We are a vineyard service company that picks table grapes for growers, and we build and repair our own field machines. Pickers are hard to find, so we want a self-driving four-wheel vehicle with a six-axis arm that cuts bunches and lays them in a crate.

1. Two machines a year.
2. With the arm stowed, at most 1,350 mm wide, 1,400 mm long and 1,600 mm high, to suit our trailer, and at most 280 kg for its ramp.
3. It must turn round between rows 2.0 m apart.
4. At least 220 mm under the body at normal height, 0.9 m/s on the flat, and a 20 % climb on soil.
5. The height of each corner of the body must be adjustable under power over at least 80 mm.
6. The arm carries 3 kg at its flange. Our tools fit ISO 9409-1-31.5-4-M5.
7. It must cut at heights from 0.8 to 1.3 m, at least 350 mm outside its own wheels. One side is enough.
8. Stalks are 5 to 8 mm thick. The cut bunch, up to 1 kg, must not drop before the crate.
9. Three hours' work on a charge. Our chargers are 48 V, 20 A. The battery must come out without moving another unit.
10. It works in sun, dust and rain.
11. A stop on the machine and one by radio must take power from every drive, and wheels and arm must hold. Releasing the stop must start nothing.
12. Our own workshop must be able to change any motor or gearbox for a catalogue part.
13. Aim for 45,000 euros a machine, with all tooling included.
14. The maker is a general machine shop that saws, turns, mills, welds and works sheet. It has outside suppliers for moulding, casting, forging, printing, extrusion, gear cutting, heat treatment, coating and circuit boards.

The designer's answer:

**Turning in a two-metre row**

I take 250 kg as the working mass, so 2,450 N in all and 610 N a wheel. Item 3 settles the running gear. With an 840 mm wheelbase and front wheels turned 35 degrees, the turning radius is 840 / tan 35 = 1,200 mm, a circle over 2.4 m. Steering all four wheels would fit, but needs more joints and drives. I let nothing steer and turn by skidding.

That costs torque. At a soil friction of 0.6, swinging the vehicle takes 0.6 x 2,450 x 0.42 = 617 N m. Over half the 980 mm track that is 1,260 N at the treads. With 245 N of rolling drag, each 420 mm wheel needs 1,505 / 4 x 0.21 = 79 N m. A 20 % slope adds 25 N m, so turning uphill takes 104 N m. I buy geared hub motors of 100 N m rated and 160 N m peak. One central motor would need half-shafts across moving suspension.

**Lifting a wheel that also has a spring**

Each wheel hangs on two wishbones, 190 mm long and 160 mm apart. The height drive must work in series with the spring. End to end, a 250 mm actuator on a 305 mm coil-over would reach about 800 mm, well above the 640 mm deck. So the coil-over pushes up on a rocker, and the actuator lies crosswise above the nose and holds that rocker.

The spring carries 600 N standing and 1,600 N on its bump stop. The levers at the rocker are 91 and 96 mm, so the actuator sees 570 N standing and up to about 1.6 kN. It is rated 3,000 N, and its screw locks itself. Its 80 mm stroke moves the wheel 95 mm.

The lower wishbone carries the coil-over 75 mm inside its outer pin. A bump of 1,130 N gives 85 N m there. The coil-over stands 35 mm off the wishbone's centre, so one of the two 25 x 2 tubes may take 85 % of that: 72 N m on 770 mm3, or 94 MPa. S235 yields at 235, so it takes that bump. Driving and skidding loads, and fatigue at the saddle's welds, still have to be worked out. The upper wishbone is one bent tube, because the coil-over passes through its bow. All pins are bought 10 mm shoulder screws. Wishbones and rockers turn on them in plastic bushes, whose seats are reamed after welding.

**Body and noses**

The body is a welded frame of 30 x 30 x 2 steel tube, sawn and drilled in a jig. Bolted aluminium profile would need a bracket at every joint. Turned sleeves stop the main bolts from crushing the tubes. Each nose is a smaller weldment on four M10 bolts, so it comes off with its suspension. Walls, deck and side panels are laser-cut sheet, bedded on sealant or foam.

The 31 kg battery lies low on the left, opposite the arm, on a tray with runners. The inverter and arm controller stand on the right, and the small electronics on a shelf above the battery.

**Where the arm stands, and what it is made of**

The shoulder is 1,035 mm above the ground, near the middle of the cutting zone. A pedestal would lift the stowed arm toward the 1.6 m limit for nothing. Upper arm and forearm reach 601 mm to the wrist's centre, and the cut lies about 224 mm further. From the vehicle's middle, that leaves only about 140 mm outside the wheels at the worst height. So I put the arm 290 mm to the right, which gives at least 430 mm. Stretched out, 30 kg of arm and load have their centre at most 0.07 m outside the wheel line. That is 2 kg m against about 108 from the rest, so it stays on its wheels.

A finished arm would be quicker to buy, but item 12 wants joints that our workshop can open. Each joint therefore gets a catalogue servo with a brake and a closed strain wave reducer with its own output bearing. A1 to A5 are driven by toothed belts, A6 directly.

With estimated link masses, 1 kg of shears and 3 kg just ahead of the flange, A2 holds (9 x 0.15 + 4 x 0.33 + 3 x 0.48 + 1.3 x 0.61 + 1 x 0.76 + 3 x 0.75) x 9.81 = 78 N m. Its reducer is rated 87. The motor could give 1.27 x 100 x 32/26 = 156 before losses, so the reducer is the limit. A1 carries no weight on the level and about 15 N m on a 20 % slope, with the same drive. A3 holds about 29 N m of its 34, and its motor gives 55. A4 and A5 see about 6 N m against 16 and 10, with 27 and 26 from their motors. A6 turns a load 100 mm off its axis with 3 N m, against 5.4 rated and 8 from the motor.

At A2, A3 and A5 the fixed link is a fork. The reducer sits in one ear, and a thin bearing in the other takes the tilting load. That bearing floats endwise, so the two don't push against each other along the axis.

The cost aim decides the links' process. Milled from solid, these hollow shapes would be mostly chips, and metal dies can't be repaid by two machines a year. They are sand-cast in A356 from printed patterns, then milled at the seats. The forearm cheek, elbow lid and wrist are milled from stock, and the turntable is turned. The six domed covers are printed in PA12, which needs no mould.

**Cutting and not dropping**

A gear motor of 8 N m turns a 20-tooth pinion against a sector of a 72-tooth wheel on the moving blade. That gives 29 N m at the blade, or 800 N at mid edge, 36 mm out. Rubber pads 8 mm under the cut close on the stalk in the same stroke, so no second drive is needed. Pads and jaws are 32 mm long and end level with the blades' tips, since 22 mm would leave the last 10 mm cut but not held. That makes the nose blunter. The blades are O1 tool steel, hardened and ground. They need oil, since O1 rusts.

**Power, stop and cables**

The battery holds 48 x 60 = 2,880 Wh, or 960 W over three hours. I expect about 600 W on average. Both stops open a safety relay, which drops two contactors, the wheel drivers' safe inputs and the relay that feeds the actuators and shears. All fifteen drives lose power, the brakes close, and only a reset button restores it.

Servo cables run inside the arm, through the hollow A1 and A4 units and the bearing trunnions. A clip in each link, and a rubber bush in the wrist, keep the twist off the plugs. The tool's leads run outside in a 24 mm conduit that slides in its clamps.

**Building and opening it**

Frame first, then walls, noses, shelf and wiring, deck, heavy units, panels, and last the arm from its base outward. The battery leaves through the left hatch after eight hatch screws and four bolts from below. The belts and motors of A2, A3 and A5 are reached under the arm's covers. For A1 the arm must come off its plate, and for A4 the elbow has to be taken apart.

**Against the brief**

- Size: met. 1,191 mm over the tyres at their widest stance, 1,260 long, about 1,440 high at full height, with the arm swung in over the deck.
- Mass: met on the 250 kg estimate, to be weighed.
- Turning: met, 1.73 m across the corners.
- Clearance: met, 245 mm under the body's screw heads. The uprights beside the wheels hang to 166 mm.
- Speed: met, 45 rpm gives 0.99 m/s. Climb: met, 38 N m a wheel.
- Corner height: met, 95 mm, nearly all of it below normal height.
- Payload: met on estimated link masses, with 78 of 87 N m at A2. Flange: met, four M5 threads on a 31.5 mm circle.
- Cutting zone: met, 430 mm or more.
- Cutting and holding: to be tested. The pads start 132 mm ahead of the flange and end at 132 + 32 = 164 mm, as the blades do, so a stalk caught at the tip is gripped too. The blunter nose has to be tried among the shoots. The shears' motor has no brake: if its gears can't keep the grip when a stop cuts the power, it needs one.
- Three hours: to be tested. Charger: its 20 A suits the battery's 20 A port, but the buyer must confirm an end voltage for lithium iron phosphate. Battery removal: met, but 31 kg is a two-person lift.
- Sun, rain and dust: to be tested, once the heat in the fan-cooled body under full sun is worked out. The arm's turning joints rely on the seals of their reducers and bearings, so no jet washing.
- Stop: cutting the power is met by the circuit, to be proved with the wheels raised. Holding isn't shown: a 20 % slope asks 25 N m of each wheel's brake, and A2 asks 78 / 123 = 0.63 N m of its motor's. Both brake ratings have to be checked.
- Self-driving: not met. Finding the way is to be tested, with a bought laser scanner, stereo camera and computer. These alone can't be trusted to spare someone in the way of wheels or shears, so safety-rated person detection must open the safety relay too. Its range among leaves and rain has to be worked out, and it adds to the cost.
- Repair: not met at A6, otherwise met, but slow at A1 and A4. A6's gearhead must be ordered with a pin hole and a keyed slip-fit input, so it is no catalogue part. A stock gearhead with a clamping input must replace it, and the tool flange must do without its rear pin; the clamp's room and the screws' grip have to be worked out.
- Cost: not costed. The parts and tooling have to be priced against the 45,000 euros. Printed patterns and covers, laser-cut sheet and catalogue drives serve it.

Weak spots still open: skidding scrubs tyres and soil, and the buyer must say whether the rows can take it. The arm stands on springs, so it must work at about a quarter of its speed. The coil-over passes the upper bow with about 3 mm at full droop, and play and weld scatter may take more than half of that. Each corner must be gauged there after welding, and the saddle set further in if they touch. The outside conduit still has to be tried at both ends of A1's 170 degrees. The vehicle has no holder for the crate, which must stand within the arm's reach; whether one must be added is a question for the buyer.

The model that follows doesn't have these yet, and both hold up its release:

- people sensing in the stop circuit
- A6 on a stock gearhead

design.py (build123d, millimetres) builds the pieces and their assembly, and ends with product, the parts list, where each made piece names the folder of its shop programs. Its other words: bodies: what moves as one, the first standing still; joins: how the copies of a body hold; joints: a tree, each at 0 in the pose drawn; stops: copies that meet at the end of a range; loops: pins that close a linkage; couples: gears, screws, belts and cables; rolls: how it runs on the floor; springs: their two ends; cables: drawn only; order: each copy with the way it comes from, and how far; show: about six seconds of the product at work; along: threaded on before the wire is fixed; yearly: how many are made in a year; spec: the ratings, loads, sizes and flows of such a product; drives: what moves each axis; tools: tool points with their payload; tolerances: datums, sizes and fits that matter, by piece. Part 1 of 5:

FILE: design.py
"""Vineyard rover: four hub-motor wheels on height-adjustable wishbones, with a six-axis arm and grape shears."""
import functools
import math
from bisect import bisect
from contextlib import contextmanager
from itertools import accumulate
from typing import NamedTuple

from build123d import *


X, Y, Z = Vector(1, 0, 0), Vector(0, 1, 0), Vector(0, 0, 1)
BOTH = (-1, 1)
SIDE = Plane(origin=(0, 0, 0), x_dir=(1, 0, 0), z_dir=(0, -1, 0))  # sketches in x and z, seen from the front
UPRIGHT = Plane(origin=(0, 0, 0), x_dir=(0, 0, 1), z_dir=(0, 1, 0))  # lofts that run along z
PITCH = {3: 0.5, 4: 0.7, 5: 0.8, 6: 1, 8: 1.25, 10: 1.5, 22: 1, 32: 1.5, 40: 1.5, 50: 1.5}
CORE = {3: 2.5, 4: 3.3, 5: 4.2, 6: 5, 8: 6.8}  # tap drills
CLEAR = {3: 3.4, 4: 4.5, 5: 5.5, 6: 6.6, 8: 9, 10: 11}
SINK = {3: 6.5, 4: 8, 5: 10, 6: 11}  # counterbores
LEAD_IN = 0.5
DRAFT = math.tan(math.radians(1.5))
COVE = math.sin(math.radians(70))


# ---------------------------------------------------------------- features


class Bore(NamedTuple):
    """Like holes: their mouths, the way into the metal, diameter, depth and how they are made (drill, tap, ream, mill or fit)."""

    at: list
    way: Vector
    d: float
    depth: float
    kind: str = "drill"
    through: bool = True


def tapped(m, at, way, depth, through=False):
    return Bore(at, way, m, depth, "tap", through)


def slant(degrees):
    return Vector(math.cos(math.radians(degrees)), math.sin(math.radians(degrees)))


def ring(d, n, start=0):
    return [(d / 2 * math.cos(a := math.radians(start + 360 * k / n)), d / 2 * math.sin(a)) for k in range(n)]


def grid(xs, ys):
    return [(x, y) for x in xs for y in ys]


def corners(w, h, at=(0, 0)):
    return grid((at[0] - w / 2, at[0] + w / 2), (at[1] - h / 2, at[1] + h / 2))


def at_x(points, x, z=0):
    return [(x, u, v + z) for u, v in points]


def at_y(points, y, z=0):
    return [(u, y, v + z) for u, v in points]


def at_z(points, z):
    return [(u, v, z) for u, v in points]


def toward(point, way):
    return Location(Plane(origin=point, z_dir=way))


def polygon(points, plane=Plane.XY):
    return plane * Face(Wire.make_polygon([Vector(*p) for p in points]))


def spun(profile):
    """A solid of revolution about z, from (radius, z) corners."""
    return Solid.revolve(polygon(profile, Plane.XZ), 360, Axis.Z)


def bore_profile(b):
    r, point = b.d / 2, math.tan(math.radians(20))
    if b.kind == "tap" and not b.through:
        core, end = CORE[b.d] / 2, b.depth + 3 * PITCH[b.d]
        return [(0, 0), (r, 0), (r, b.depth), (core, b.depth), (core, end), (0, end + core * point)]
    if b.kind == "ream" and not b.through:
        return [(0, 0), (r, 0), (r, b.depth), (r - 0.1, b.depth), (r - 0.1, b.depth + 1), (0, b.depth + 1 + (r - 0.1) * point)]
    if b.kind == "fit":
        return [(0, 0), (r + LEAD_IN, 0), (r, LEAD_IN), (r, b.depth), (0, b.depth)]
    return [(0, 0), (r, 0), (r, b.depth), (0, b.depth)]


def drill(bores):
    """Cuts the holes out of the piece that is being built."""
    if bores:
        add([toward(p, b.way) * tool for b in bores for tool in [spun(bore_profile(b))] for p in b.at], mode=Mode.SUBTRACT)


def boss(d, z0, z1, at=((0, 0),), plane=Plane.XY, mode=Mode.ADD):
    """Round bosses, or round cuts, between two heights over a plane."""
    extrude([plane.offset(min(z0, z1)) * Pos(*p) * Face(Wire.make_circle(d / 2)) for p in at], amount=abs(z1 - z0), dir=plane.z_dir, mode=mode)


def pad(wire, z0, z1, plane=Plane.XY, mode=Mode.ADD):
    extrude(plane.offset(min(z0, z1)) * Face(wire), amount=abs(z1 - z0), dir=plane.z_dir, mode=mode)


def block(x0, x1, y0, y1, z0, z1, mode=Mode.ADD):
    pad(Wire.make_polygon([(x0, y0), (x1, y0), (x1, y1), (x0, y1)]), z0, z1, mode=mode)


def flank(disc, other, inset):
    """The line that touches two discs, or the arc if the first gives its radius."""
    (a, ra), (b, rb) = ((Vector(d[0], d[1]), d[2] - inset) for d in (disc, other))
    heading, apart = math.atan2((b - a).Y, (b - a).X), (b - a).length
    if len(disc) == 3:
        out = slant(math.degrees(heading - math.acos((ra - rb) / apart)))
        return Edge.make_line(a + out * ra, b + out * rb)
    bow = disc[3] - inset
    out = -slant(math.degrees(heading + math.acos(((bow - ra) ** 2 + apart**2 - (bow - rb) ** 2) / (2 * apart * (bow - ra)))))
    centre = a - out * (bow - ra)
    return Edge.make_tangent_arc(a + out * ra, Z.cross(out), b + (b - centre) * (rb / (bow - rb)))


def outline(discs, inset=0):
    """Lines and arcs round discs (x, y, radius), anticlockwise; a fourth size is the radius of the flank that follows. A negative radius is hollow."""
    runs = [flank(a, b, inset) for a, b in zip(discs, [*discs[1:], discs[0]])]
    return Wire([e for run, on in zip(runs, runs[1:] + runs[:1]) for e in (run, Edge.make_tangent_arc(run @ 1, run % 1, on @ 0))])


def between(discs, others, share):
    """The discs of an outline that lies so far from one to another."""
    return [[a + (b - a) * share for a, b in zip(disc, other)] for disc, other in zip(discs, others)]


def oblong(x0, x1, y0, y1, r):
    return [(x0 + r, y0 + r, r), (x1 - r, y0 + r, r), (x1 - r, y1 - r, r), (x0 + r, y1 - r, r)]


def square(w, h, r, at=(0, 0)):
    return outline(oblong(at[0] - w / 2, at[0] + w / 2, at[1] - h / 2, at[1] + h / 2, r))


def drafted(discs, y0, y1, parting=0, full=None):
    """A prism along y that leans in both ways from a casting's parting; it has its full size at the parting, or at y = full."""
    levels = sorted({y0, y1, *([parting] if y0 < parting < y1 else [])})
    zero = 0 if full is None else abs(full - parting)
    return Solid.make_loft([SIDE.offset(-y) * outline(discs, (abs(y - parting) - zero) * DRAFT) for y in levels], ruled=True)


def crotch(discs, gap, r, y0, y1, parting=0):
    """The room in a fork from y0 to y1, whose floor runs into the ears in a cove of radius r."""
    side = 1 if y1 >= gap else -1

    def wire(y):
        over = min(max(side * y - gap + r * COVE, 0), r * COVE)
        return SIDE.offset(-y) * outline(discs, abs(y - parting) * DRAFT + r - math.sqrt(r * r - over * over))

    levels = [side * (gap - r * COVE * share) for share in (1, 0.65, 0.35, 0.13, 0)]
    floor = Solid.make_loft([wire(y) for y in sorted({y0 if side > 0 else y1, parting, levels[0]})], ruled=True)
    return floor.fuse(Solid.make_loft([wire(y) for y in levels]))


def section(x, y0, y1, z0, z1, n, slope):
    """A full oval across X at x; n is 2 for an ellipse and 6 for nearly a square. Both halves lean in by the draft."""
    y, half, edges = (y0 + y1) / 2, (y1 - y0) / 2, []
    for high in (z1, z0):
        lean = min(slope * abs(high), 0.6 * half)
        turns = [k * math.pi / 400 for k in range(401)]
        rise = [abs(math.sin(t)) ** (2 / n) if 0 < k < 400 else 0 for k, t in enumerate(turns)]
        fine = [Vector(x, y + (half - lean * r) * math.copysign(abs(math.cos(t)) ** (2 / n), math.cos(t)), high * r) for t, r in zip(turns, rise)]
        run = [0, *accumulate((b - a).length for a, b in zip(fine, fine[1:]))]
        spots = [(bisect(run, s := run[-1] * k / 12) - 1, s) for k in range(1, 12)]
        points = [fine[0], *(fine[i] + (fine[i + 1] - fine[i]) * ((s - run[i]) / (run[i + 1] - run[i])) for i, s in spots), fine[-1]]
        ways = [Vector(0, -lean, way * high).normalized() * (run[-1] / 12) for way in (1, -1)]
        edges.append(Edge.make_spline(points, ways, parameters=list(range(13)), scale=False))
    return Wire(edges)


def barrel(row, depth):
    """Rows that close an end as a barrel about the joint's axis."""
    x, y0, y1, z0, z1, n = row
    y = (y0 + y1) / 2
    shares = [(f, 1 - (1 - f) ** 4 * 1.3) for f in (0.12, 0.2, 0.3, 0.4, 0.5, 0.6, 0.7, 0.8, 0.87, 0.93, 0.97, 0.99, 1)]
    return [(x + depth * (1 - math.sqrt(1 - f * f)), y + (y0 - y) * f, y + (y1 - y) * f, z0 * g, z1 * g, n) for f, g in shares]


def dome(row, depth):
    """Rows that close an end by turning its section about the joint's axis."""
    x, y0, y1, z0, z1, n = row
    y = (y0 + y1) / 2
    shares = [(f, math.sqrt(1 - f * f), (1 - (1 - f * f) ** (n / 2)) ** (1 / n)) for f in (0.1, 0.2, 0.3, 0.4, 0.5, 0.6, 0.7, 0.8, 0.87, 0.93, 0.97, 0.99, 1)]
    return [(x + depth * (1 - up), y + (y0 - y) * f, y + (y1 - y) * f, z0 * g, z1 * g, n - (n - 2.8) * up) for f, up, g in shares]


def even(rows):
    """Rows at even steps, on curves that pass through the given ones and never overshoot them."""
    steps = [math.hypot(b[0] - a[0], max(abs(v - u) for u, v in zip(a[1:5], b[1:5]))) for a, b in zip(rows, rows[1:])]
    rates = [[(v - u) / h for u, v in zip(a, b)] for a, b, h in zip(rows, rows[1:], steps)]
    slopes = [rates[0], *([2 * p * q / (p + q) if p * q > 0 else 0 for p, q in zip(a, b)] for a, b in zip(rates, rates[1:])), rates[-1]]
    out, count = [], min(max(round(sum(steps) / 15), 20), 40)
    for i in range(count):
        s, k = i * sum(steps) / (count - 1), 0
        while k < len(steps) - 1 and s > steps[k]:
            s, k = s - steps[k], k + 1
        t, h = s / steps[k], steps[k]
        out.append([(1 + 2 * t) * (1 - t) ** 2 * a + t * (1 - t) ** 2 * h * p + t * t * (3 - 2 * t) * b + t * t * (t - 1) * h * q for a, b, p, q in zip(rows[k], rows[k + 1], slopes[k], slopes[k + 1])])
    return out


@functools.cache
def skin(rows, start, end, upright, close=barrel):
    """A link's outside through rows (along, from, to, width on the near side, width on the far side, fullness); start and end are the radii of its round ends."""
    rows = [(x, a, b, *((-near, far) if upright else (-far, near)), n) for x, a, b, near, far, n in rows]
    rows = (barrel(rows[0], start) if start else rows[:1]) + rows[1:-1] + (close(rows[-1], -end)[::-1] if end else rows[-1:])
    rows = even(rows)
    near = [(rows[max(k - 1, 0)], rows[min(k + 1, len(rows) - 1)]) for k in range(len(rows))]
    steep = [min(math.hypot(1, max(abs(b[1] - a[1]), abs(b[2] - a[2])) / (b[0] - a[0])), 4) for a, b in near]
    return Solid.make_loft([(UPRIGHT if upright else SIDE) * section(*r, DRAFT * s) for r, s in zip(rows, steep)])


def folded(points, t, r):
    """The section of a bent sheet of thickness t, from the corners of its outer face, anticlockwise; r is the inner radius."""
    points = [Vector(*p) for p in points]
    ways = [(b - a).normalized() for a, b in zip(points, points[1:])]
    inward = [Vector(-w.Y, w.X) for w in ways]
    inner = [points[0] + inward[0] * t, *(p + (a + b) * t for p, a, b in zip(points[1:], inward, inward[1:])), points[-1] + inward[-1] * t]
    face = polygon(points + inner[::-1])
    for line, radius in ((points, r + t), (inner, r)):
        face = face.fillet_2d(radius, [v for v in face.vertices() if any((Vector(v) - p).length < 1e-6 for p in line[1:-1])])
    return face.outer_wire()


def female(m, at, way, depth):
    """The tapped holes of a bought unit."""
    return [{"male": False, "d": m, "pitch": PITCH[m], "from": [round(v, 3) for v in p], "to": [round(v, 3) for v in Vector(p) + way * depth]} for p in at]


def threads_of(bores):
    return [t for b in bores if b.kind == "tap" for t in female(b.d, b.at, b.way, b.depth)]


# ---------------------------------------------------------------- standard parts

CAP_HEAD = {3: (5.5, 3, 2.5), 4: (7, 4, 3), 5: (8.5, 5, 4), 6: (10, 6, 5), 8: (13, 8, 6), 10: (16, 10, 8)}  # ISO 4762: head, height, key
BUTTON_HEAD = {3: (5.7, 1.65, 2), 4: (7.6, 2.2, 2.5), 5: (9.5, 2.75, 3), 6: (10.5, 3.3, 4), 8: (14, 4.4, 5), 10: (17.5, 5.5, 6)}  # ISO 7380
LOCK_NUT = {4: (7, 3.2, 5), 5: (8, 4.7, 6.2), 6: (10, 5.2, 7), 8: (13, 6.8, 9.2), 10: (16, 8.4, 11.4)}  # ISO 10511: flats, hexagon, height


def hexagon(flats):
    return Wire.make_polygon(ring(flats / math.cos(math.pi / 6), 6))


def shank(m, length):
    return [(0, -length), (m / 2 - 0.5, -length), (m / 2, 0.5 - length), (m / 2, 0)]


def make_cap_screw(m, length):
    head, high, key = CAP_HEAD[m]
    with BuildPart() as screw:
        add(spun([*shank(m, length), (head / 2, 0), (head / 2, 0.9 * high), (head / 2 - 0.1 * high, high), (0, high)]))
        pad(hexagon(key), 0.45 * high, high, mode=Mode.SUBTRACT)
    return screw.part


def make_button_screw(m, length):
    head, high, key = BUTTON_HEAD[m]
    with BuildPart() as screw:
        add(spun([*shank(m, length), (head / 2, 0), (head / 2, 0.15 * high), (0.42 * head, 0.55 * high), (0.65 * key, high), (0, high)]))
        pad(hexagon(key), 0.35 * high, high, mode=Mode.SUBTRACT)
    return screw.part


def make_tapping_screw(d, length):
    with BuildPart() as screw:
        add(spun([(0, -length), (0.4, -length), (d / 2, 0.8 * d - length), (d / 2, 0), (4, 0), (4, 2), (2.6, 3.4), (0, 3.4)]))
        block(-2, 2, -0.5, 0.5, 1.4, 4, mode=Mode.SUBTRACT)
        block(-0.5, 0.5, -2, 2, 1.4, 4, mode=Mode.SUBTRACT)
    return screw.part


def make_set_screw(m, length):
    with BuildPart() as screw:
        add(spun([*shank(m, length), (0, 0)]))
        pad(hexagon(m / 2), -2, 0, mode=Mode.SUBTRACT)
    return screw.part


def make_lock_nut(m):
    flats, high, top = LOCK_NUT[m]
    with BuildPart() as nut:
        pad(hexagon(flats), 0, high)
        add(spun([(0, high), (0.47 * flats, high), (0.4 * flats, top), (0, top)]))
        Hole(m / 2)
    return nut.part


def make_dowel(d, length):
    with BuildPart() as pin:
        boss(d, 0, length)
        chamfer(pin.edges().filter_by(GeomType.CIRCLE), 0.4)
    return pin.part


PIN_KNURL = 0.08  # over the pin's size


def make_diamond_pin(d, length):
    """Its shank is knurled; its free end is relieved along x, toward its round mate, so it only clocks."""
    with BuildPart() as pin:
        add(make_dowel(d, length))
        boss(d + PIN_KNURL, 1, length / 2)
        with BuildSketch(Plane.XY.offset(length / 2)):
            Circle(d)
            Polygon((0.4 * d, 0), (0, 0.7 * d), (-0.4 * d, 0), (0, -0.7 * d), align=None, mode=Mode.SUBTRACT)
        extrude(amount=length, mode=Mode.SUBTRACT)
    return pin.part


WASHER = {5: (5.3, 10, 1), 6: (6.4, 12, 1.6), 10: (10.5, 20, 2)}  # ISO 7089: bore, outside, thickness
THICK_WASHER = (12, 4.3, 1.6)  # DIN 7349, M4
SHOULDER_SCREW = {8: (6, 11, (13, 5.5, 4, 3.3), (4.6, 2.5)), 10: (8, 13, (16, 7, 5, 4.2), (6.25, 2.8))}  # ISO 7379: thread, its length, head and neck
PIN_D, PIN_RELIEF = 10, 2
PIN_M, PIN_THREAD = SHOULDER_SCREW[PIN_D][:2]


def make_washer(m):
    bore, outer, t = WASHER[m]
    with BuildPart() as washer:
        boss(outer, 0, t)
        Hole(bore / 2)
    return washer.part


def make_shoulder_screw(length, d=PIN_D):
    """The shoulder stands on z = 0, and the thread points down."""
    m, thread, (head, high, key, socket), (neck, gap) = SHOULDER_SCREW[d]
    down = (Align.CENTER, Align.CENTER, Align.MAX)
    with BuildPart() as screw:
        with Locations((0, 0, length + high)):
            Cylinder(head / 2, high, align=down)
        chamfer(screw.edges().group_by(Axis.Z)[-1], 0.04 * head)
        with BuildSketch(Plane.XY.offset(length + high)):
            RegularPolygon(key / 2, 6, major_radius=False)
        extrude(amount=-socket, mode=Mode.SUBTRACT)
        with Locations((0, 0, length)):
            Cylinder(0.47 * d, PIN_RELIEF, align=down)
        with Locations((0, 0, length - PIN_RELIEF)):
            Cylinder(d / 2, length - PIN_RELIEF, align=down)
        chamfer(screw.edges().group_by(Axis.Z)[0], 0.03 * d)
        Cylinder(neck / 2, gap, align=down)
        with Locations((0, 0, -gap)):
            Cylinder(m / 2, thread - gap, align=down)
        chamfer(screw.edges().group_by(Axis.Z)[0], 0.6 * PITCH[m])
    return screw.part


def make_ring(outer, inner, length, rim=0.3):
    with BuildPart() as sleeve:
        boss(outer, 0, length)
        chamfer(sleeve.edges().filter_by(GeomType.CIRCLE), rim)
        Hole(inner / 2)
        chamfer(sleeve.edges().filter_by(GeomType.CIRCLE).group_by(SortBy.RADIUS)[0], 0.3)
    return sleeve.part


def make_grommet(hole, sheet, tight=0):
    """Slit to take cables that have their plugs on; it closes round each and grips it."""
    lip = hole / 2 + (4 if sheet < 3 else 2)
    with BuildPart() as grommet:
        add(spun([(0, -2.5), (lip - 1, -2.5), (lip, 0), ((hole + tight) / 2, 0), ((hole + tight) / 2, sheet), (lip, sheet), (lip - 1, sheet + 2.5), (0, sheet + 2.5)]))
        for d, u, v in GROMMET_WAYS[hole, sheet]:
            boss(d, -3, sheet + 3, [(u, -v)], mode=Mode.SUBTRACT)
    return grommet.part


# ---------------------------------------------------------------- body

TUBE, TUBE_WALL, TUBE_R = 30, 2, 3
FRAME_W, FRAME_L, FRAME_LOW, FRAME_TOP = 756, 492, 253, 638
SHEET, DECK_T, BELLY_T = 1.5, 2, 3
GASKET_T, GASKET_FITTED, GASKET_W, LAP = 2, 1.5, 26, 14  # the side panels' foam seal, and the hatch's lap behind the upper panel
FRAME_X, FRAME_Y, FRAME_MID = (FRAME_W - TUBE) / 2, (FRAME_L - TUBE) / 2, (FRAME_LOW + FRAME_TOP) / 2
FRAME_Z = {-1: FRAME_LOW + TUBE / 2, 1: FRAME_TOP - TUBE / 2}
POST, SPAN = FRAME_TOP - FRAME_LOW - 2 * TUBE, FRAME_L - 2 * TUBE
WALL_Y, PANEL_X, DECK_Z = FRAME_L / 2 + SHEET, FRAME_W / 2 + GASKET_FITTED + SHEET, FRAME_TOP + DECK_T
WALL_SCREWS_X, WALL_SCREWS_Z = (-325, -225, -130, 130, 225, 325), (-150, -75, 75, 150)
PANEL_SCREWS_Y, PANEL_SCREWS_Z = (-150, -40, 40, 150), (-125, -15, 15, 125)
DECK_SCREWS_X, DECK_SCREWS_Y = (-280, -170, 170, 280), (-195, -70, 70, 195)
NOSE_POST_X, NOSE_BOLTS_Z = 55, (315, 470)
BATTERY_BEARERS, BEARER_BOLTS, TOP_BEARERS = (-257, -90), (-150, 150), (-250, 250)
INVERTER_X, INVERTER_FEET, CONTROLLER_X, CONTROLLER_FEET = 90, (-30, 30), 257, (-45, 45)  # each stands on two bearers
LOW_BEARERS = (*BATTERY_BEARERS, *(INVERTER_X + x for x in INVERTER_FEET), *(CONTROLLER_X + x for x in CONTROLLER_FEET))
DECK_RAILS = (-135, 5)
SHELF_Z, SHELF_BEARER, SHELF_SCREWS_X = 456, (2 - FRAME_W / 2, TUBE / 2 - NOSE_POST_X), (-288, -85)
DRAIN, DRAINS = 6, grid((-332, -175, 0, 175, 332), (-205, 205))
PILOT_HOLE = 3.3  # for the 4.2 tapping screws
VENT_AT, VENT, FAN_SCREWS, FAN_HOLE, FAN_T = (-242, 370), 130, corners(105, 105), 114, 25
WALL_GROMMET, WALL_GROMMET_AT = 50, (-182, 574)
NOSE_HOLE, NOSE_HOLE_Z = 40, 410
RADIO, RADIO_AT, RADIO_SCREWS = (190, 30, 76), (20, 598), (-45, 65)
AERIALS = [((s * RADIO[0] / 2, -RADIO[1] / 2, z), X * s) for s, z in ((-1, -22), (-1, 30), (1, 30))]
DECK_HOLES = {"conduit": (-60, -70, 32), "arm": (10, 150, 50)}  # x, y and thread of the two glands
STOP_AT, METERS_AT, DOOR_AT, SWITCH_AT = (169, 578), [(-58, 574), (-58, 527)], (60, 530), (-176, 490)
*LAMPS_AT, RESET_AT = grid((143, 188), (488, 524))  # the last of the four white lenses is a lit push button
CHARGE_AT = (-170, 580)
METER, DOOR, SWITCH = (45, 26), (104, 104), 64
DOOR_SCREWS, SWITCH_SCREWS = corners(116, 84), corners(48, 48)


def side_holes(xs):
    return Bore([(x, -TUBE / 2, 0) for x in xs], Y, PILOT_HOLE, TUBE_WALL)


def top_holes(xs, d=PILOT_HOLE, depth=TUBE_WALL):
    return Bore([(x, 0, TUBE / 2) for x in xs], -Z, d, depth)


SLEEVE, SLEEVE_PREP = {6: 12, 8: 14, 10: 16}, 1.5  # welded through a tube in its chamfers and dressed flush, so that its bolt can't crush the tube
EARTH_Y, EARTH_TAG = 90, (12, 1, 5, 18)  # ring, thickness, barrel and reach of the earth terminals


def sleeve_holes(xs, m):
    return top_holes(xs, SLEEVE[m] + 0.1, TUBE)


def make_sleeve(m):
    return make_ring(SLEEVE[m], CLEAR[m], TUBE, SLEEVE_PREP)


def make_earth_tag():
    eye, t, barrel, reach = EARTH_TAG
    with BuildPart() as tag:
        boss(eye, 0, t)
        block(0, reach, -barrel / 2 + 1, barrel / 2 - 1, 0, t)
        boss(barrel, reach - 9, reach, [(0, barrel / 2 + 0.1)], Plane.YZ)
        boss(WASHER[6][0], 0, t, mode=Mode.SUBTRACT)
    return tag.part


NOSE_W, NOSE_LOW, NOSE_TOP, AXLE_Y, PIVOT_Y, NOSE_PLATE = 210, 265, 525, 420, 110, 6
NOSE_FRONT, NOSE_BACK = -PIVOT_Y - TUBE / 2, AXLE_Y - WALL_Y - NOSE_PLATE
NOSE_X, NOSE_POST = (NOSE_W - TUBE) / 2, NOSE_TOP - NOSE_LOW - TUBE
COVER_SCREWS_Z, COVER_SCREWS_Y, DRIVER_BOLTS = (-85, 0, 85), (-110, 110), (-45, 45)
TUBES = {  # length and holes; each lies along x
    "Cross tube": (FRAME_W, [side_holes(WALL_SCREWS_X), top_holes(DECK_SCREWS_X)]),
    "Side tube": (SPAN, [side_holes(PANEL_SCREWS_Y), top_holes(DECK_SCREWS_Y)]),
    "Corner post": (POST, [side_holes(WALL_SCREWS_Z), top_holes(PANEL_SCREWS_Z)]),
    "Inner post": (POST, [sleeve_holes([z - FRAME_MID for z in NOSE_BOLTS_Z], 10)]),
    "Low bearer": (SPAN, [sleeve_holes(BEARER_BOLTS, 8)]),
    "Top bearer": (SPAN, [sleeve_holes(DECK_RAILS, 8), side_holes([EARTH_Y])._replace(d=SLEEVE[6] + 0.1, depth=TUBE)]),
    "Shelf bearer": (SHELF_BEARER[1] - SHELF_BEARER[0], [top_holes([x - sum(SHELF_BEARER) / 2 for x in SHELF_SCREWS_X])]),
    "Nose top tube": (NOSE_W, [side_holes([0])]),
    "Nose front post": (NOSE_POST, [side_holes(COVER_SCREWS_Z)]),
    "Nose rear post": (NOSE_POST - TUBE, []),
    "Nose floor tube": (NOSE_W - 2 * TUBE, [sleeve_holes(DRIVER_BOLTS, 6)]),
    "Nose low rail": (NOSE_BACK - NOSE_FRONT - TUBE, []),
    "Nose top rail": (NOSE_BACK - NOSE_FRONT - TUBE, [top_holes(COVER_SCREWS_Y)]),
}


def make_tube(name):
    length, holes = TUBES[name]
    with BuildPart() as tube:
        with BuildSketch(Plane.YZ):
            RectangleRounded(TUBE, TUBE, TUBE_R)
            RectangleRounded(TUBE - 2 * TUBE_WALL, TUBE - 2 * TUBE_WALL, TUBE_R - TUBE_WALL, mode=Mode.SUBTRACT)
        extrude(amount=length / 2, both=True)
        drill(holes)
    return tube.part


def make_sheet(shape, t, holes, windows=()):
    """A flat blank on z = 0, with holes as (diameter, places)."""
    with BuildPart() as sheet:
        with BuildSketch():
            add(Face(shape))
            for d, places in holes:
                with Locations(*places):
                    Circle(d / 2, mode=Mode.SUBTRACT)
            for window in windows:
                add(Face(window), mode=Mode.SUBTRACT)
        extrude(amount=t)
    return sheet.part


def about(at, points):
    return [(at[0] + u, at[1] + v) for u, v in points]


WALL_SCREWS = grid(WALL_SCREWS_X, FRAME_Z.values()) + grid((-FRAME_X, FRAME_X), [FRAME_MID + z for z in WALL_SCREWS_Z])
NOSE_BOLTS = grid((-NOSE_POST_X, NOSE_POST_X), NOSE_BOLTS_Z)
DECK_SCREWS = grid(DECK_SCREWS_X, (-FRAME_Y, FRAME_Y)) + grid((-FRAME_X, FRAME_X), DECK_SCREWS_Y)
RADIO_LEAD = (RADIO_AT[0] - 20, RADIO_AT[1] - 15)


def panel_screws(s):
    return grid(PANEL_SCREWS_Y, [FRAME_Z[s]]) + grid((-FRAME_Y, FRAME_Y), [FRAME_MID + z for z in PANEL_SCREWS_Z if z * s > 0])


def make_wall(radio):
    holes = [(4.8, WALL_SCREWS), (CLEAR[10], NOSE_BOLTS), (FAN_HOLE, [VENT_AT]), (CLEAR[4], about(VENT_AT, FAN_SCREWS)), (WALL_GROMMET, [WALL_GROMMET_AT]), (NOSE_HOLE + 12, [(0, NOSE_HOLE_Z)])]
    if radio:
        holes += [(CLEAR[4], [(RADIO_AT[0] + u, RADIO_LEAD[1]) for u in RADIO_SCREWS]), (16, [RADIO_LEAD])]
    return make_sheet(outline(oblong(-PANEL_X, PANEL_X, FRAME_LOW - BELLY_T, DECK_Z, 2)), SHEET, holes)


def panel_outline(s):
    z0, z1 = sorted((FRAME_MID + s * 0.25, FRAME_MID + s * (FRAME_TOP - FRAME_MID + DECK_T)))
    return outline(oblong(-FRAME_L / 2, FRAME_L / 2, z0, z1, 2))


def make_side_panel(s):
    """s: 1 for the upper panel, -1 for the battery hatch below it."""
    return make_sheet(panel_outline(s), SHEET, [(4.8, panel_screws(s)), *[(22.4, [CHARGE_AT])] * (s > 0)])


def make_side_gasket():
    rim = lambda inset: square(FRAME_L - 2 * inset, FRAME_TOP - FRAME_LOW - 2 * inset, 2, (0, FRAME_MID))
    return make_sheet(rim(0), GASKET_T, [(4.8, panel_screws(1) + panel_screws(-1))], [rim(GASKET_W)])


def make_lap_strip():
    return make_sheet(square(SPAN - 4, 2 * LAP, 2, (0, FRAME_MID)), SHEET, [])


def make_control_panel():
    holes = [(4.8, panel_screws(1)), (22.4, [STOP_AT, RESET_AT, *LAMPS_AT]), (50, [SWITCH_AT]), (CLEAR[4], about(SWITCH_AT, SWITCH_SCREWS) + about(DOOR_AT, DOOR_SCREWS))]
    return make_sheet(panel_outline(1), SHEET, holes, [square(DOOR[0] + 1, DOOR[1] + 1, 1, DOOR_AT), *(square(METER[0] + 0.4, METER[1] + 0.4, 0.5, at) for at in METERS_AT)])


def make_deck():
    holes = [(4.8, DECK_SCREWS), (CLEAR[8], grid(TOP_BEARERS, DECK_RAILS)), *((m + 0.4, [(x, y)]) for x, y, m in DECK_HOLES.values())]
    return make_sheet(square(FRAME_W, FRAME_L, 2), DECK_T, holes)


def make_belly_plate():
    return make_sheet(square(FRAME_W, FRAME_L, 2), BELLY_T, [(4.8, DECK_SCREWS), (CLEAR[8], grid(LOW_BEARERS, BEARER_BOLTS)), (DRAIN, DRAINS)])


def make_louvre(size, slats, high, screws):
    """It stands on z = 0; its slats shed rain toward -y."""
    inner = size - 36 if size > 120 else size - 24
    step = inner / slats
    with BuildPart() as louvre:
        pad(square(size, size, 4), 0, 3)
        add(Solid.make_loft([Pos(0, 0, z) * square(inner + e, inner + e, 4) for z, e in ((3, 12), (high, 5))], ruled=True))
        block(-inner / 2, inner / 2, -inner / 2, inner / 2, 0, high, mode=Mode.SUBTRACT)
        for k in range(slats):
            y = -inner / 2 + k * step
            pad(Wire.make_polygon([(y + 0.3 * step, high), (y + 0.75 * step, high), (y + step + 1, 2), (y + step - 1.5, 2)]), -inner / 2 - 1, inner / 2 + 1, Plane.YZ)
        boss(CLEAR[4], 0, high, screws, mode=Mode.SUBTRACT)
        boss(9, 3, high, screws, mode=Mode.SUBTRACT)
    return louvre.part


def make_fan():
    with BuildPart() as fan:
        pad(square(120, 120, 6), 0, FAN_T)
        boss(116, 0, FAN_T, mode=Mode.SUBTRACT)
        boss(44, 0, 24)
        for k in range(4):
            add(Rot(0, 0, 45 + 90 * k) * Solid.make_box(40, 5, 3, Plane((20, -2.5, 0))))
        for k in range(7):
            add(Rot(0, 0, 360 * k / 7) * Pos(0, 0, 14) * Rot(32, 0, 0) * Solid.make_box(35, 28, 1.5, Plane((17, -14, 0))))
        boss(CLEAR[4], 0, FAN_T, FAN_SCREWS, mode=Mode.SUBTRACT)
    return fan.part


RADIO_HOLES = [Bore([(u, 0, RADIO_LEAD[1] - RADIO_AT[1]) for u in RADIO_SCREWS], -Y, 4, 8, "tap")]


def make_radio():
    w, deep, h = RADIO
    with BuildPart() as radio:
        pad(square(w, h, 4), 0, deep, SIDE)
        pad(square(80, 30, 2, (-5, 18)), deep - 0.6, deep, SIDE, Mode.SUBTRACT)
        for at, way in AERIALS:
            boss(6, 0, 7, plane=Plane(origin=at, z_dir=way))
        drill(RADIO_HOLES)
    return radio.part


def make_aerial():
    with BuildPart() as aerial:
        add(spun([(0, 9), (3, 9), (3, 0), (6.5, 0), (6.5, 45), (5, 50), (4, 196), (2.5, 200), (0, 200)]))
    return aerial.part


# ---------------------------------------------------------------- control panel: z = 0 is the panel's outer face, z points out


def make_panel_device(head, high, behind):
    """A 22 mm lamp or button."""
    with BuildPart() as device:
        add(spun([(0, -behind), (10, -behind), (10, -12), (11, -12), (11, 0), (14, 0), (14, 3), (head / 2, 4), (head / 2, high - 3), (head / 2 - 4, high), (0, high)]))
    return device.part


def make_panel_nut(m):
    with BuildPart() as nut:
        pad(hexagon(m + 4), 0, 4)
        Hole(m / 2)
    return nut.part


def make_meter():
    w, h = METER
    with BuildPart() as meter:
        block(-w / 2, w / 2, -h / 2, h / 2, -22, 0)
        pad(square(w + 4, h + 5, 1), 0, 2.5)
        pad(square(w - 8, h - 8, 1), 2, 2.5, mode=Mode.SUBTRACT)
        for s in BOTH:  # spring catches
            pad(Wire.make_polygon([(s * w / 2, -SHEET), (s * (w / 2 + 0.7), -SHEET), (s * w / 2, -8)]), -4, 4, SIDE)
            block(s * (w / 2 - 2.6), s * (w / 2 - 1), -h / 2, h / 2, -19, 0, mode=Mode.SUBTRACT)
    return meter.part


DOOR_HOLES = [Bore(at_z(DOOR_SCREWS, 0), Z, 4, 5, "tap")]
SWITCH_HOLES = [Bore(at_z(SWITCH_SCREWS, 0), Z, 4, 7, "tap")]


def make_fuse_box():
    with BuildPart() as box:
        block(-DOOR[0] / 2, DOOR[0] / 2, -DOOR[1] / 2, DOOR[1] / 2, -55, 0)
        pad(square(126, 122, 4), 0, 6)
        pad(square(106, 104, 3), 5, 6, mode=Mode.SUBTRACT)
        boss(11, 5, 9, [(12, -14), (12, 14)])
        drill(DOOR_HOLES)
    return box.part


def make_switch_body():
    with BuildPart() as switch:
        boss(48, -62, 0)
        pad(square(SWITCH, SWITCH, 5), 0, 14)
        boss(60, 14, 28)
        boss(10.1, 4, 28, mode=Mode.SUBTRACT)
        drill(SWITCH_HOLES)
    return switch.part


def make_switch_knob():
    with BuildPart() as knob:
        boss(10, 4.1, 29)
        boss(52, 28.1, 36)
        add(Solid.make_loft([Pos(0, 0, z) * square(w, h, 4, (0, -3)) for z, w, h in ((30, 18, 58), (54, 12, 52))], ruled=True))
    return knob.part


# ---------------------------------------------------------------- power and control units


class Unit(NamedTuple):
    """A bought case that stands on z = 0: its size, tapped feet, and terminals on its top."""

    size: tuple
    m: int
    feet: list
    ports: list
    fins: int = 0

    @property
    def holes(self):
        return [Bore(at_z(self.feet, 0), Z, self.m, 2 * self.m, "tap")]


SHELF, SHELF_T, SHELF_SCREWS, PORT_H = oblong(-300, 30, -209, 209, 8), 3, grid(SHELF_SCREWS_X, (TUBE - FRAME_Y, FRAME_Y - TUBE)), 6
BATTERY_X = -150
BATTERY = Unit((370, 390, 135), 8, grid([x - BATTERY_X for x in BATTERY_BEARERS], BEARER_BOLTS), [])
BATTERY_PLUG, BATTERY_LEADS, HANDLE = (26, 55, 105), (-95, -112, -129), (130, 34, 9, 45)  # stand-out, from and to; minus, plus and charging; width, stand-out, bar and height
TRAY_T, TRAY_LIP, TRAY_PLAY, TRAY_RUNNER = 2, 20, 2.5, 70
UNITS = {
    "Inverter": Unit((90, 350, 170), 8, grid(INVERTER_FEET, BEARER_BOLTS), [(0, -40), (0, 140), (0, EARTH_Y)], 9),
    "Arm controller": Unit((134, 392, 270), 8, grid(CONTROLLER_FEET, BEARER_BOLTS), [(-50, 175), (-50, 140), (-50, 105), (-50, 60), (-50, 20), (11, EARTH_Y)]),
    "Wheel driver": Unit((130, 236, 60), 6, grid(DRIVER_BOLTS, (-PIVOT_Y, PIVOT_Y)), [(-15, 0), (15, 0), (-7, 90), (9, 90), (1, 68)], 8),
    "Computer": Unit((110, 130, 45), 4, corners(90, 110), [(-40, y) for y in (-50, -25, 0, 25, 50)], 7),
    "Converter": Unit((70, 110, 32), 4, corners(50, 90), [(0, -40), (0, 40), (-18, 10)], 5),
    "Contactor": Unit((44, 66, 45), 4, grid([0], (-22, 22)), [(0, -20), (0, 20), (14, 0), (-14, 0)]),  # two studs, coil and mirror contact
    "Main fuse": Unit((30, 80, 26), 4, grid([0], (-25, 25)), [(0, -26), (0, 26)]),
    "Bus bar": Unit((44, 110, 24), 4, grid([0], (-40, 40)), [(x, y) for x in (-12, 12) for y in (-40, 0, 40)]),
    "Safety relay": Unit((90, 45, 40), 4, grid((-30, 30), [0]), [(15 * k - 37.5, y) for y in (11, -11) for k in range(6)]),
    "Drive relay": Unit((40, 64, 40), 4, grid([0], (-22, 22)), [(0, 22), (0, -22), (10, 0), (-10, 0)]),  # in, out, coil and read-back
}
SAFETY_PORTS = ("supply", "button", "reset", "remote", "rear", "arm", "loop out", "Contactor-2", "Contactor-1", "Drive relay", "loop back", "front")
ON_SHELF = {"Main fuse": (-270, -95), "Contactor-1": (-210, -100), "Contactor-2": (-255, 120), "Drive relay": (-150, -110), "Bus bar": (-253, 20), "Converter": (-175, 10), "Safety relay": (-165, 135), "Computer": (-40, 95)}
BOARD, BOARD_AT, BOARD_T, BOARD_LIFT = (130, 150), (-50, -80), 1.6, 8
BOARD_SCREWS = corners(120, 140)
ACTUATOR_PLUGS, SENSOR_PLUGS = grid((-40, 40), (-60, 60)), grid((-14, 14), (-60, 60))
DRIVE_PLUG, SUPPLY_PLUG, RELAY_PLUG, CAN_PLUG, SHEAR_PLUG = (-54, -12), (-54, 6), (-54, 22), (54, 22), (54, -12)


def kind_of(copy):
    return copy.split("-")[0]


def make_unit(name):
    u = UNITS[name]
    w, deep, h = u.size
    with BuildPart() as case:
        pad(square(w, deep, 4), 0, h)
        for k in range(u.fins):
            z = h * (0.25 + 0.7 * k / u.fins)
            for s in BOTH:
                block(s * (w / 2 - 4), s * w / 2, -deep / 2, deep / 2, z, z + 0.35 * h / u.fins, mode=Mode.SUBTRACT)
        boss(13, h, h + PORT_H, u.ports)
        drill(u.holes)
    return case.part


def make_battery():
    """Its handle and its plug face the left hatch."""
    (w, deep, h), (wide, out, bar, z) = BATTERY.size, HANDLE
    with BuildPart() as pack:
        pad(square(2 * out, wide, 14, (-w / 2, 0)), z, z + 2 * bar)
        pad(square(2 * (out - bar), wide - 2 * bar, 5, (-w / 2, 0)), z, z + 2 * bar, mode=Mode.SUBTRACT)
        pad(square(w, deep, 8), 0, h)
        chamfer(pack.edges().group_by(Axis.Z)[0], 2)
        block(-w / 2 - BATTERY_PLUG[0], -w / 2, min(BATTERY_LEADS) - 11, max(BATTERY_LEADS) + 11, *BATTERY_PLUG[1:])
        drill(BATTERY.holes)
    return pack.part


def make_battery_tray():
    """Two runners with side guides, and a stop at which the pack's threads stand over its bolts."""
    half, back, front = BATTERY.size[1] / 2 + TRAY_PLAY + TRAY_T, BATTERY_X + BATTERY.size[0] / 2 + 0.3 + TRAY_T, TUBE_R - FRAME_W / 2
    with BuildPart() as tray:
        pad(folded([(-half, TRAY_LIP), (-half, 0), (half, 0), (half, TRAY_LIP)], TRAY_T, TRAY_T), front, back - 10, Plane.YZ)
        pad(Pos(back, 0) * folded([(-30, 0), (0, 0), (0, TRAY_LIP)], TRAY_T, TRAY_T), TRAY_RUNNER - half, half - TRAY_RUNNER, SIDE)
        pad(outline(oblong(front + 40, back - 60, TRAY_RUNNER - half, half - TRAY_RUNNER, 20)), 0, TRAY_T, mode=Mode.SUBTRACT)
        boss(CLEAR[10], 0, TRAY_T, about((BATTERY_X, 0), BATTERY.feet), mode=Mode.SUBTRACT)
    return tray.part


def make_shelf():
    feet = [p for name, at in ON_SHELF.items() for p in about(at, UNITS[kind_of(name)].feet)]
    return make_sheet(outline(SHELF), SHELF_T, [(4.8, SHELF_SCREWS), (CLEAR[4], feet), (CLEAR[3], about(BOARD_AT, BOARD_SCREWS))])


def make_board():
    return make_sheet(square(*BOARD, 3), BOARD_T, [(3.2, BOARD_SCREWS)])


def make_standoff():
    with BuildPart() as pillar:
        pad(hexagon(5.5), 0, BOARD_LIFT + 4)
        Hole(1.5)
    return pillar.part


# ---------------------------------------------------------------- deck rack and mast

CELL, RAIL_SLOT, RAIL_LIP, RAIL_FLOOR, RAIL_BORE = 20, 6.2, 1.8, 6, 4.2  # 20 series profiles, slot 6: C-beams 80 x 40 and end rails 20 x 40
RAIL = 2 * CELL
RAIL_FROM, RAIL_TO, END_RAIL, END_RAIL_SCREW = -360, 430, 476, 165  # the end rails' length, and their first screw from the front tip
END_RAILS = [(-313, 1.5 * CELL), (410, -1.5 * CELL)]  # x, and the slot of the deck rails that each is screwed to; the right one juts out in front
RACK_Z = DECK_Z + RAIL
SEALING_WASHER = (16, 8.1, 1.5)
RAIL_SLEEVE, LARGE_WASHER = (16, 8.5, RAIL - 0.5), (21, 8.4, 4)  # the washer (DIN 7349) clamps the rail, and the sleeve keeps the bolt from crushing it
ARM_PLATE, ARM_PLATE_W, ARM_PLATE_T, ARM_PLATE_SINK = (118, 398), 200, 25, 10  # from and to, and the flat bar's sizes
ARM_PLATE_SCREWS = grid((140, 222, 335), (DECK_RAILS[0] - CELL / 2, DECK_RAILS[1] + CELL / 2))
ARM_Z = RACK_Z + ARM_PLATE_T
MAST_AT, MAST_D, MAST_WALL, MAST_H, MAST_PLATE = (-70, DECK_RAILS[1]), 36, 3, 180, 6
MAST_SCREWS = [(-32, -CELL / 2), (32, CELL / 2)]
MAST_HOLE, MAST_SLOT, MAST_SLOT_Z = Bore([(0, -MAST_D / 2, 147)], Y, 8, MAST_WALL + 1), 10, (106, 128)
PLATFORM, SCANNER_SCREWS, STEREO_AT, STEREO_SCREWS = oblong(-85, 58, -48, 48, 8), corners(56, 56), -68, (-25, 25)
END_RAIL_HOLES = [(END_RAIL_SCREW + y - DECK_RAILS[0], 0, CELL) for y in DECK_RAILS]
RAILS = {  # corners of the profile in cells, its length and holes; each lies along x from 0
    "Deck rail": ([(-2, -1), (-1, -1), (-1, 0), (1, 0), (1, -1), (2, -1), (2, 1), (-2, 1)], RAIL_TO - RAIL_FROM, [Bore([(x - RAIL_FROM, 0, CELL) for x in TOP_BEARERS], -Z, RAIL_SLEEVE[0] + 0.1, CELL)]),
    "End rail": ([(-0.5, -1), (0.5, -1), (0.5, 1), (-0.5, 1)], END_RAIL, [Bore(END_RAIL_HOLES, -Z, CLEAR[5], RAIL)]),
}
RAIL_CORES = {"Deck rail": grid((-1.5, -0.5, 0.5, 1.5), [0.5]) + grid((-1.5, 1.5), [-0.5]), "End rail": grid([0], (-0.5, 0.5))}
HEAD_SEATS = Bore(END_RAIL_HOLES, -Z, 10.5, RAIL_FLOOR, "sink")  # the screws bear on the end rail's core


def rail_section(name):
    """The outline and the bores' places of a profile with a slot in each cell's face; the C-beam's channel is plain."""
    points, shape = [Vector(p) * CELL for p in RAILS[name][0]], []
    half = [(RAIL_SLOT / 2, 0), (RAIL_SLOT / 2, RAIL_LIP), (5.5, RAIL_LIP), (5.5, 3.3), (2.8, RAIL_FLOOR)]
    slot = [(-u, v) for u, v in half] + half[::-1]
    for a, b in zip(points, points[1:] + points[:1]):
        way, cells = (b - a).normalized(), round((b - a).length / CELL) if a.Y and b.Y else 0
        shape += [a, *(a + way * (CELL * (k + 0.5) + u) + Z.cross(way) * v for k in range(cells) for u, v in slot)]
    return [(p.X, p.Y) for p in shape], [(u * CELL, v * CELL) for u, v in RAIL_CORES[name]]


def make_rail(name):
    _, length, holes = RAILS[name]
    shape, cores = rail_section(name)
    with BuildPart() as rail:
        with BuildSketch(Plane.YZ):
            Polygon(*shape, align=None)
            with Locations(*cores):
                Circle(RAIL_BORE / 2, mode=Mode.SUBTRACT)
        extrude(amount=length)
        drill(holes + [HEAD_SEATS] * (name == "End rail"))
    return rail.part


def make_slot_nut():
    """z = 0 bears under the slot's lips."""
    with BuildPart() as nut:
        pad(Wire.make_polygon([(-5, 0), (-5, -1.3), (-3, -3.5), (3, -3.5), (5, -1.3), (5, 0), (2.9, 0), (2.9, 1.3), (-2.9, 1.3), (-2.9, 0)]), -7.5, 7.5, Plane.YZ)
        Hole(2.5)
    return nut.part


def make_rail_cap():
    with BuildPart() as cap:
        pad(square(CELL, RAIL, 1.5), 0, 4)
        boss(RAIL_BORE + 0.06, -6, 0, rail_section("End rail")[1])
    return cap.part


def arm_plate_bores():
    return [
        tapped(8, at_z(about(ARM_AT, FOOT_BOLTS), ARM_PLATE_T), -Z, 14),
        Bore(at_z(about(ARM_AT, FOOT_DOWELS), ARM_PLATE_T), -Z, 6, 8, "ream", False),
        Bore(at_z(ARM_PLATE_SCREWS, ARM_PLATE_T), -Z, SINK[5], ARM_PLATE_SINK, "sink"),
        Bore(at_z(ARM_PLATE_SCREWS, 0), Z, CLEAR[5], ARM_PLATE_T - ARM_PLATE_SINK),
        Bore(at_z(grid(TOP_BEARERS[1:], DECK_RAILS), 0), Z, LARGE_WASHER[0] + 5, 10, "mill"),
    ]


def make_arm_plate():
    with BuildPart() as plate:
        block(*ARM_PLATE, ARM_AT[1] - ARM_PLATE_W / 2, ARM_AT[1] + ARM_PLATE_W / 2, 0, ARM_PLATE_T)
        drill(arm_plate_bores())
    return plate.part


def make_mast():
    with BuildPart() as mast:
        boss(MAST_D, 0, MAST_H)
        Hole(MAST_D / 2 - MAST_WALL)
        pad(outline([(0, z, MAST_SLOT / 2) for z in MAST_SLOT_Z]), 0, MAST_D, SIDE, Mode.SUBTRACT)
        drill([MAST_HOLE])
    return mast.part


def make_mast_foot():
    return make_sheet(square(86, 56, 8), MAST_PLATE, [(CLEAR[5], MAST_SCREWS), (12, [(0, 0)])])


def make_platform():
    return make_sheet(outline(PLATFORM), MAST_PLATE, [(CLEAR[5], SCANNER_SCREWS + grid([STEREO_AT], STEREO_SCREWS))])


SCANNER_HOLES = [Bore(at_z(SCANNER_SCREWS, 0), Z, 5, 8, "tap")]
STEREO_HOLES = [Bore(at_z(grid([0], STEREO_SCREWS), 0), -Z, 5, 8, "tap")]

def finned(z0, z1, inner, outer, n):
    add([Rot(0, 0, 360 * k / n) * Solid.make_box(outer - inner, 2.4, z1 - z0, Plane((inner, -1.2, z0))) for k in range(n)])


def make_scanner_base():
    with BuildPart() as base:
        pad(square(72, 72, 8), 0, 9)
        boss(70, 0, 22)
        finned(9, 22, 33, 40, 24)
        boss(13, 30, 62, [(-22, 15)], Plane.YZ)  # plug
        drill(SCANNER_HOLES)
    return base.part


def make_scanner_window():
    with BuildPart() as window:
        add(spun([(0, 22), (40, 22), (39, 50), (0, 50)]))
    return window.part


def make_scanner_cap():
    with BuildPart() as cap:
        boss(84, 50, 58)
        boss(30, 58, 68)
        finned(58, 72, 24, 41.5, 24)
    return cap.part


def make_stereo_camera():
    with BuildPart() as camera:
        pad(square(175, 30, 9, (0, -15)), -16, 16, Plane.YZ)
        boss(16, -16, -14, [(-60, -15), (60, -15)], Plane.YZ, Mode.SUBTRACT)
        drill(STEREO_HOLES)
    return camera.part


def make_socket(m, plug, length):
    """A threaded fitting on a sheet whose outer face is z = 0, with its plug."""
    with BuildPart() as socket:
        add(spun([(0, -8), (m / 2, -8), (m / 2, 0), (plug / 2, 0), (plug / 2, 0.6 * length), (0.36 * plug, 0.75 * length), (0.36 * plug, length), (0, length)]))
        pad(hexagon(m + 4), 0, 5)
    return socket.part


def make_gland(closed):
    """It locks in the conduit's ribs and seals round it; a closed one also seals round the two leads."""
    with BuildPart() as gland:
        add(make_socket(*GLAND))
        boss(CONDUIT, GLAND_FLOOR if closed else -GLAND[2], GLAND[2], mode=Mode.SUBTRACT)
        for d, x in TOOL_LEADS * closed:
            boss(d, -GLAND[2], GLAND[2], [(x, 0)], mode=Mode.SUBTRACT)
    return gland.part


DECK_GLAND, DECK_LEADS = (DECK_HOLES["arm"][2], 54, 28), [(10, 0, 10), (8, 0, -10), (4, -12, 0), (5, 12, 0)]  # thread, body and height; the cables' diameters and places


def make_deck_gland():
    """It parts to take cables that have their plugs on; an insert seals and grips each."""
    with BuildPart() as gland:
        add(make_socket(*DECK_GLAND))
        for d, x, y in DECK_LEADS:
            boss(d, -DECK_GLAND[2], DECK_GLAND[2], [(x, y)], mode=Mode.SUBTRACT)
    return gland.part


# ---------------------------------------------------------------- nose and suspension (origin on the floor under the axle)

TRACK, TYRE_D, TYRE_W, TREAD_W, LUGS, LUG_H = 980, 420, 160, 146, 20, 13
PIVOT_X, LOWER_Z, PIVOTS_APART, WISHBONE, DROOP = 135, 278, 160, 190, 30
BONE, BRACE, BONE_WALL, EYE, BUSH, PIN = 25, 20, 2, 28, 12, 10.2
EYE_SHORT, EYE_LONG, JAW, CLEVIS_T, CLEVIS_BEND, CLEVIS_H, GUSSET_T = 35.5, 87.5, 38, 6, 10, 26, 4
LOWER_LAND, BRACE_AT = 14.5, 52
LOWER_TUBE, SPLAY = math.hypot(WISHBONE, PIVOT_Y - LOWER_LAND), math.degrees(math.atan2(PIVOT_Y - LOWER_LAND, WISHBONE))
BRACE_HALF = PIVOT_Y - (PIVOT_Y - LOWER_LAND) * BRACE_AT / WISHBONE
HORN = 8  # a notched tube ends this far from the axis of what it meets
BOW_R, BOW_FLAT, BOW_APEX, BOW_BEND = 62.5, 50, WISHBONE - (EYE + BONE) / 2, 78
SADDLE_AT, SADDLE_UP, SADDLE_W, SADDLE_L, SADDLE_T = 115, 34, 107.5, 30, 4
UPRIGHT_T, UPRIGHT_W, UPRIGHT_WEB, UPRIGHT_LIP, UPRIGHT_END, UPRIGHT_CORNER = 5, 90, 20, 14, 17, 10
OUTER_X, OUTER_Z = PIVOT_X + WISHBONE * math.cos(math.radians(DROOP)), LOWER_Z - WISHBONE * math.sin(math.radians(DROOP))
HUB_UP, HUB_SCREWS, STUDS = TYRE_D / 2 - OUTER_Z, corners(40, 40), ring(110, 4, 45)
HUB_FACE, RIM_DISC = OUTER_X + UPRIGHT_WEB + UPRIGHT_T, (-12, -8)  # the dished rim keeps the tyres 15 off the body at full droop
STRUT_Y, ROCKER_GAP, ROCKER_T = 35, 37.5, 5
ROCKER_PIVOT, ROCKER_STRUT, ROCKER_PUSH, ROCKER_TIES = (120, 545), (211, 552), (198, 652), [(196, 584), (196, 617)]
ACTUATOR_PIN, ACTUATOR_SHUT, STROKE, ACTUATOR_EYE, POST_T = (-125, 610), 250, 80, 20, 4
POST_R, POST_TOE, POST_NOTCH = 14, 22, 38  # the toe ends on the rail, and the cover is notched round each pair of feet with their beads
POST_HOLE, POST_HOLE_AT = 5, (-101, 537)
COVER_DRAW, COVER_LIFT = RADIO[1] + 2, 56  # the cover is drawn out from under the radio in its notches, then lifted over the toes
SPRING_D, SPRING_WIRE, SPRING_TURNS, SPRING_SEAT, SPRING_FITTED = 42, 6, 9, 125, 115  # 600 N as it stands, 1600 N on the bump stop
BUMP, REBOUND = 25, 10
SENSOR_SPACER, SENSOR_EYE = 38.3, 12  # with the rocker and a washer they fill a shoulder of 100
SENSOR_Y = STRUT_Y - ROCKER_GAP / 2 - ROCKER_T - SENSOR_SPACER - SENSOR_EYE / 2
LINER_GAP, LINER_HOLE, LINER_HOLE_Z, LINER_DRAIN = 0.5, 20, 400, (20, 145)
LINER_X = NOSE_W / 2 - TUBE - LINER_GAP
GROMMET_WAYS = {  # for each hole and sheet: the cables' diameters and places
    (WALL_GROMMET, SHEET): [(4, s * (3 + 6 * k), 2 * k - 13) for k in (0, 1) for s in BOTH],
    (NOSE_HOLE, NOSE_PLATE): [(d, x, up) for d, up, (x, _) in zip((10, 5, 4), (0, 0, 11), UNITS["Wheel driver"].ports[2:])],
    (LINER_HOLE, SHEET): [(8, 0, 0)],
}
NOSE_VENT, NOSE_VENT_Z, NOSE_VENT_SCREWS = 116, 376, corners(105, 105)
STRUT_FOOT = Pos(PIVOT_X, 0, LOWER_Z) * Rot(0, DROOP, 0) * Pos(SADDLE_AT, STRUT_Y, SADDLE_UP)
STRUT_WAY = Vector(ROCKER_STRUT[0], STRUT_Y, ROCKER_STRUT[1]) - STRUT_FOOT.position
STRUT = STRUT_WAY.length
PUSH_WAY = Vector(ROCKER_PUSH[0] - ACTUATOR_PIN[0], 0, ROCKER_PUSH[1] - ACTUATOR_PIN[1])


def make_nose_plate():
    return make_sheet(outline(oblong(-NOSE_W / 2 - 5, NOSE_W / 2 + 5, NOSE_LOW - 5, NOSE_TOP, 5)), NOSE_PLATE, [(CLEAR[10], NOSE_BOLTS), (NOSE_HOLE, [(0, NOSE_HOLE_Z)])])


def make_gusset():
    y, z = NOSE_FRONT + 1, NOSE_TOP - 1
    return make_sheet(outline([(y + 3, z - 65, 3), (y + 24, z - 65, 3), (y + 46, z - 50, -18), (y + 56, z - 26, 3), (y + 56, z - 3, 3), (y + 3, z - 3, 3)]), GUSSET_T, [])


def make_nose_cover():
    front, top, half = NOSE_FRONT - SHEET, NOSE_TOP + SHEET, NOSE_W / 2 - 1.5
    face = [(0, NOSE_TOP - TUBE / 2)] + grid((-NOSE_X, NOSE_X), [NOSE_LOW + NOSE_POST / 2 + z for z in COVER_SCREWS_Z])
    with BuildPart() as cover:
        pad(folded([(NOSE_BACK + NOSE_PLATE - 1, top), (front, top), (front, NOSE_LOW)], SHEET, SHEET), -half, half, Plane.YZ)
        for s in BOTH:
            pad(square(2 * TUBE, POST_NOTCH + COVER_DRAW, 2, (s * NOSE_W / 2, COVER_DRAW / 2 - s * STRUT_Y)), NOSE_TOP, top, mode=Mode.SUBTRACT)
        boss(4.8, -NOSE_FRONT, -front, face, SIDE, Mode.SUBTRACT)
        boss(PILOT_HOLE, -NOSE_FRONT, -front, about((0, NOSE_VENT_Z), NOSE_VENT_SCREWS), SIDE, Mode.SUBTRACT)
        pad(square(90, 90, 4, (0, NOSE_VENT_Z)), -NOSE_FRONT, -front, SIDE, Mode.SUBTRACT)
        boss(4.8, NOSE_TOP, top, grid((-NOSE_X, NOSE_X), [(NOSE_BACK - PIVOT_Y + TUBE / 2) / 2 + y for y in COVER_SCREWS_Y]), mode=Mode.SUBTRACT)
    return cover.part


def make_nose_liner(side):
    """Half the floor and one side of the driver's bay, from the cover back to the nose plate; side: 1 at +x, -1 its mirror image."""
    floor = NOSE_LOW + TUBE
    with BuildPart() as liner:
        pad(folded([(LINER_GAP, floor), (LINER_X, floor), (LINER_X, NOSE_TOP - TUBE - LINER_GAP)], SHEET, SHEET), LINER_GAP - NOSE_BACK, -NOSE_FRONT - LINER_GAP, SIDE)
        boss(CLEAR[6], floor, floor + SHEET, grid(DRIVER_BOLTS[1:], (-PIVOT_Y, PIVOT_Y)), mode=Mode.SUBTRACT)
        boss(DRAIN, floor, floor + SHEET, [LINER_DRAIN], mode=Mode.SUBTRACT)
        boss(LINER_HOLE, LINER_X - SHEET, LINER_X, [(0, LINER_HOLE_Z)], Plane.YZ, Mode.SUBTRACT)
        if side < 0:
            mirror(about=Plane.YZ, mode=Mode.REPLACE)
    return liner.part


def pin_bore(half, at=((0, 0),), d=PIN, kind="drill"):
    return [Bore(at_y(at, -half), Y, d, 2 * half, kind)]


CLEVIS_BORES = pin_bore(JAW / 2 + CLEVIS_T)
SADDLE_BORES = pin_bore(SADDLE_W / 2 + SADDLE_T)
UPRIGHT_BORES = pin_bore(UPRIGHT_W / 2 + UPRIGHT_T, [(0, 0), (0, PIVOTS_APART)])
BLOCK_BORES = pin_bore(17.5, d=BUSH, kind="ream")


def make_fork(gap, back, wide, t, bend, bores):
    """A U of sheet with round ends, about a pin along y; its back is at x = -back."""
    half = gap / 2 + t
    with BuildPart() as fork:
        pad(folded([(wide / 2, half), (-back, half), (-back, -half), (wide / 2, -half)], t, bend), -wide / 2, wide / 2)
        with BuildSketch(SIDE) as end:
            Circle(wide / 2)
            Rectangle(back, wide, align=(Align.MAX, Align.CENTER))
        extrude(amount=half, both=True, mode=Mode.INTERSECT)
        drill(bores)
    return fork.part


def make_clevis():
    return make_fork(JAW, PIVOT_X - NOSE_W / 2, CLEVIS_H, CLEVIS_T, CLEVIS_BEND, CLEVIS_BORES)


def make_saddle():
    return make_fork(SADDLE_W, SADDLE_UP - BONE / 2, SADDLE_L, SADDLE_T, SADDLE_T, SADDLE_BORES)


def make_eye(length):
    return make_ring(EYE, BUSH, length)


def make_bush():
    """Flanged plain bush 10 x 12 x 10; the flange stands on z = 0."""
    with BuildPart() as bush:
        add(spun([(5.04, -9), (BUSH / 2 + 0.02, -9), (BUSH / 2 + 0.02, 0), (9, 0), (9, 1), (5.04, 1)]))
    return bush.part


def notches(d, ends):
    return [Bore([tuple(Vector(p) - way * 40)], way, d, 80, "notch") for p, way in ends]


LOWER_NOTCHES = notches(EYE, [((x, 0, 0), slant(90 + SPLAY)) for x in (0, LOWER_TUBE)])
BRACE_NOTCHES = notches(BONE, [((s * BRACE_HALF, 0, 0), slant(90 + s * SPLAY)) for s in BOTH])
BOW_TANGENT = (BOW_APEX - BOW_R * (1 - math.cos(math.radians(BOW_BEND))), BOW_FLAT / 2 + BOW_R * math.sin(math.radians(BOW_BEND)))
BOW_LEG = (BOW_TANGENT[0] - HORN) / math.sin(math.radians(BOW_BEND))
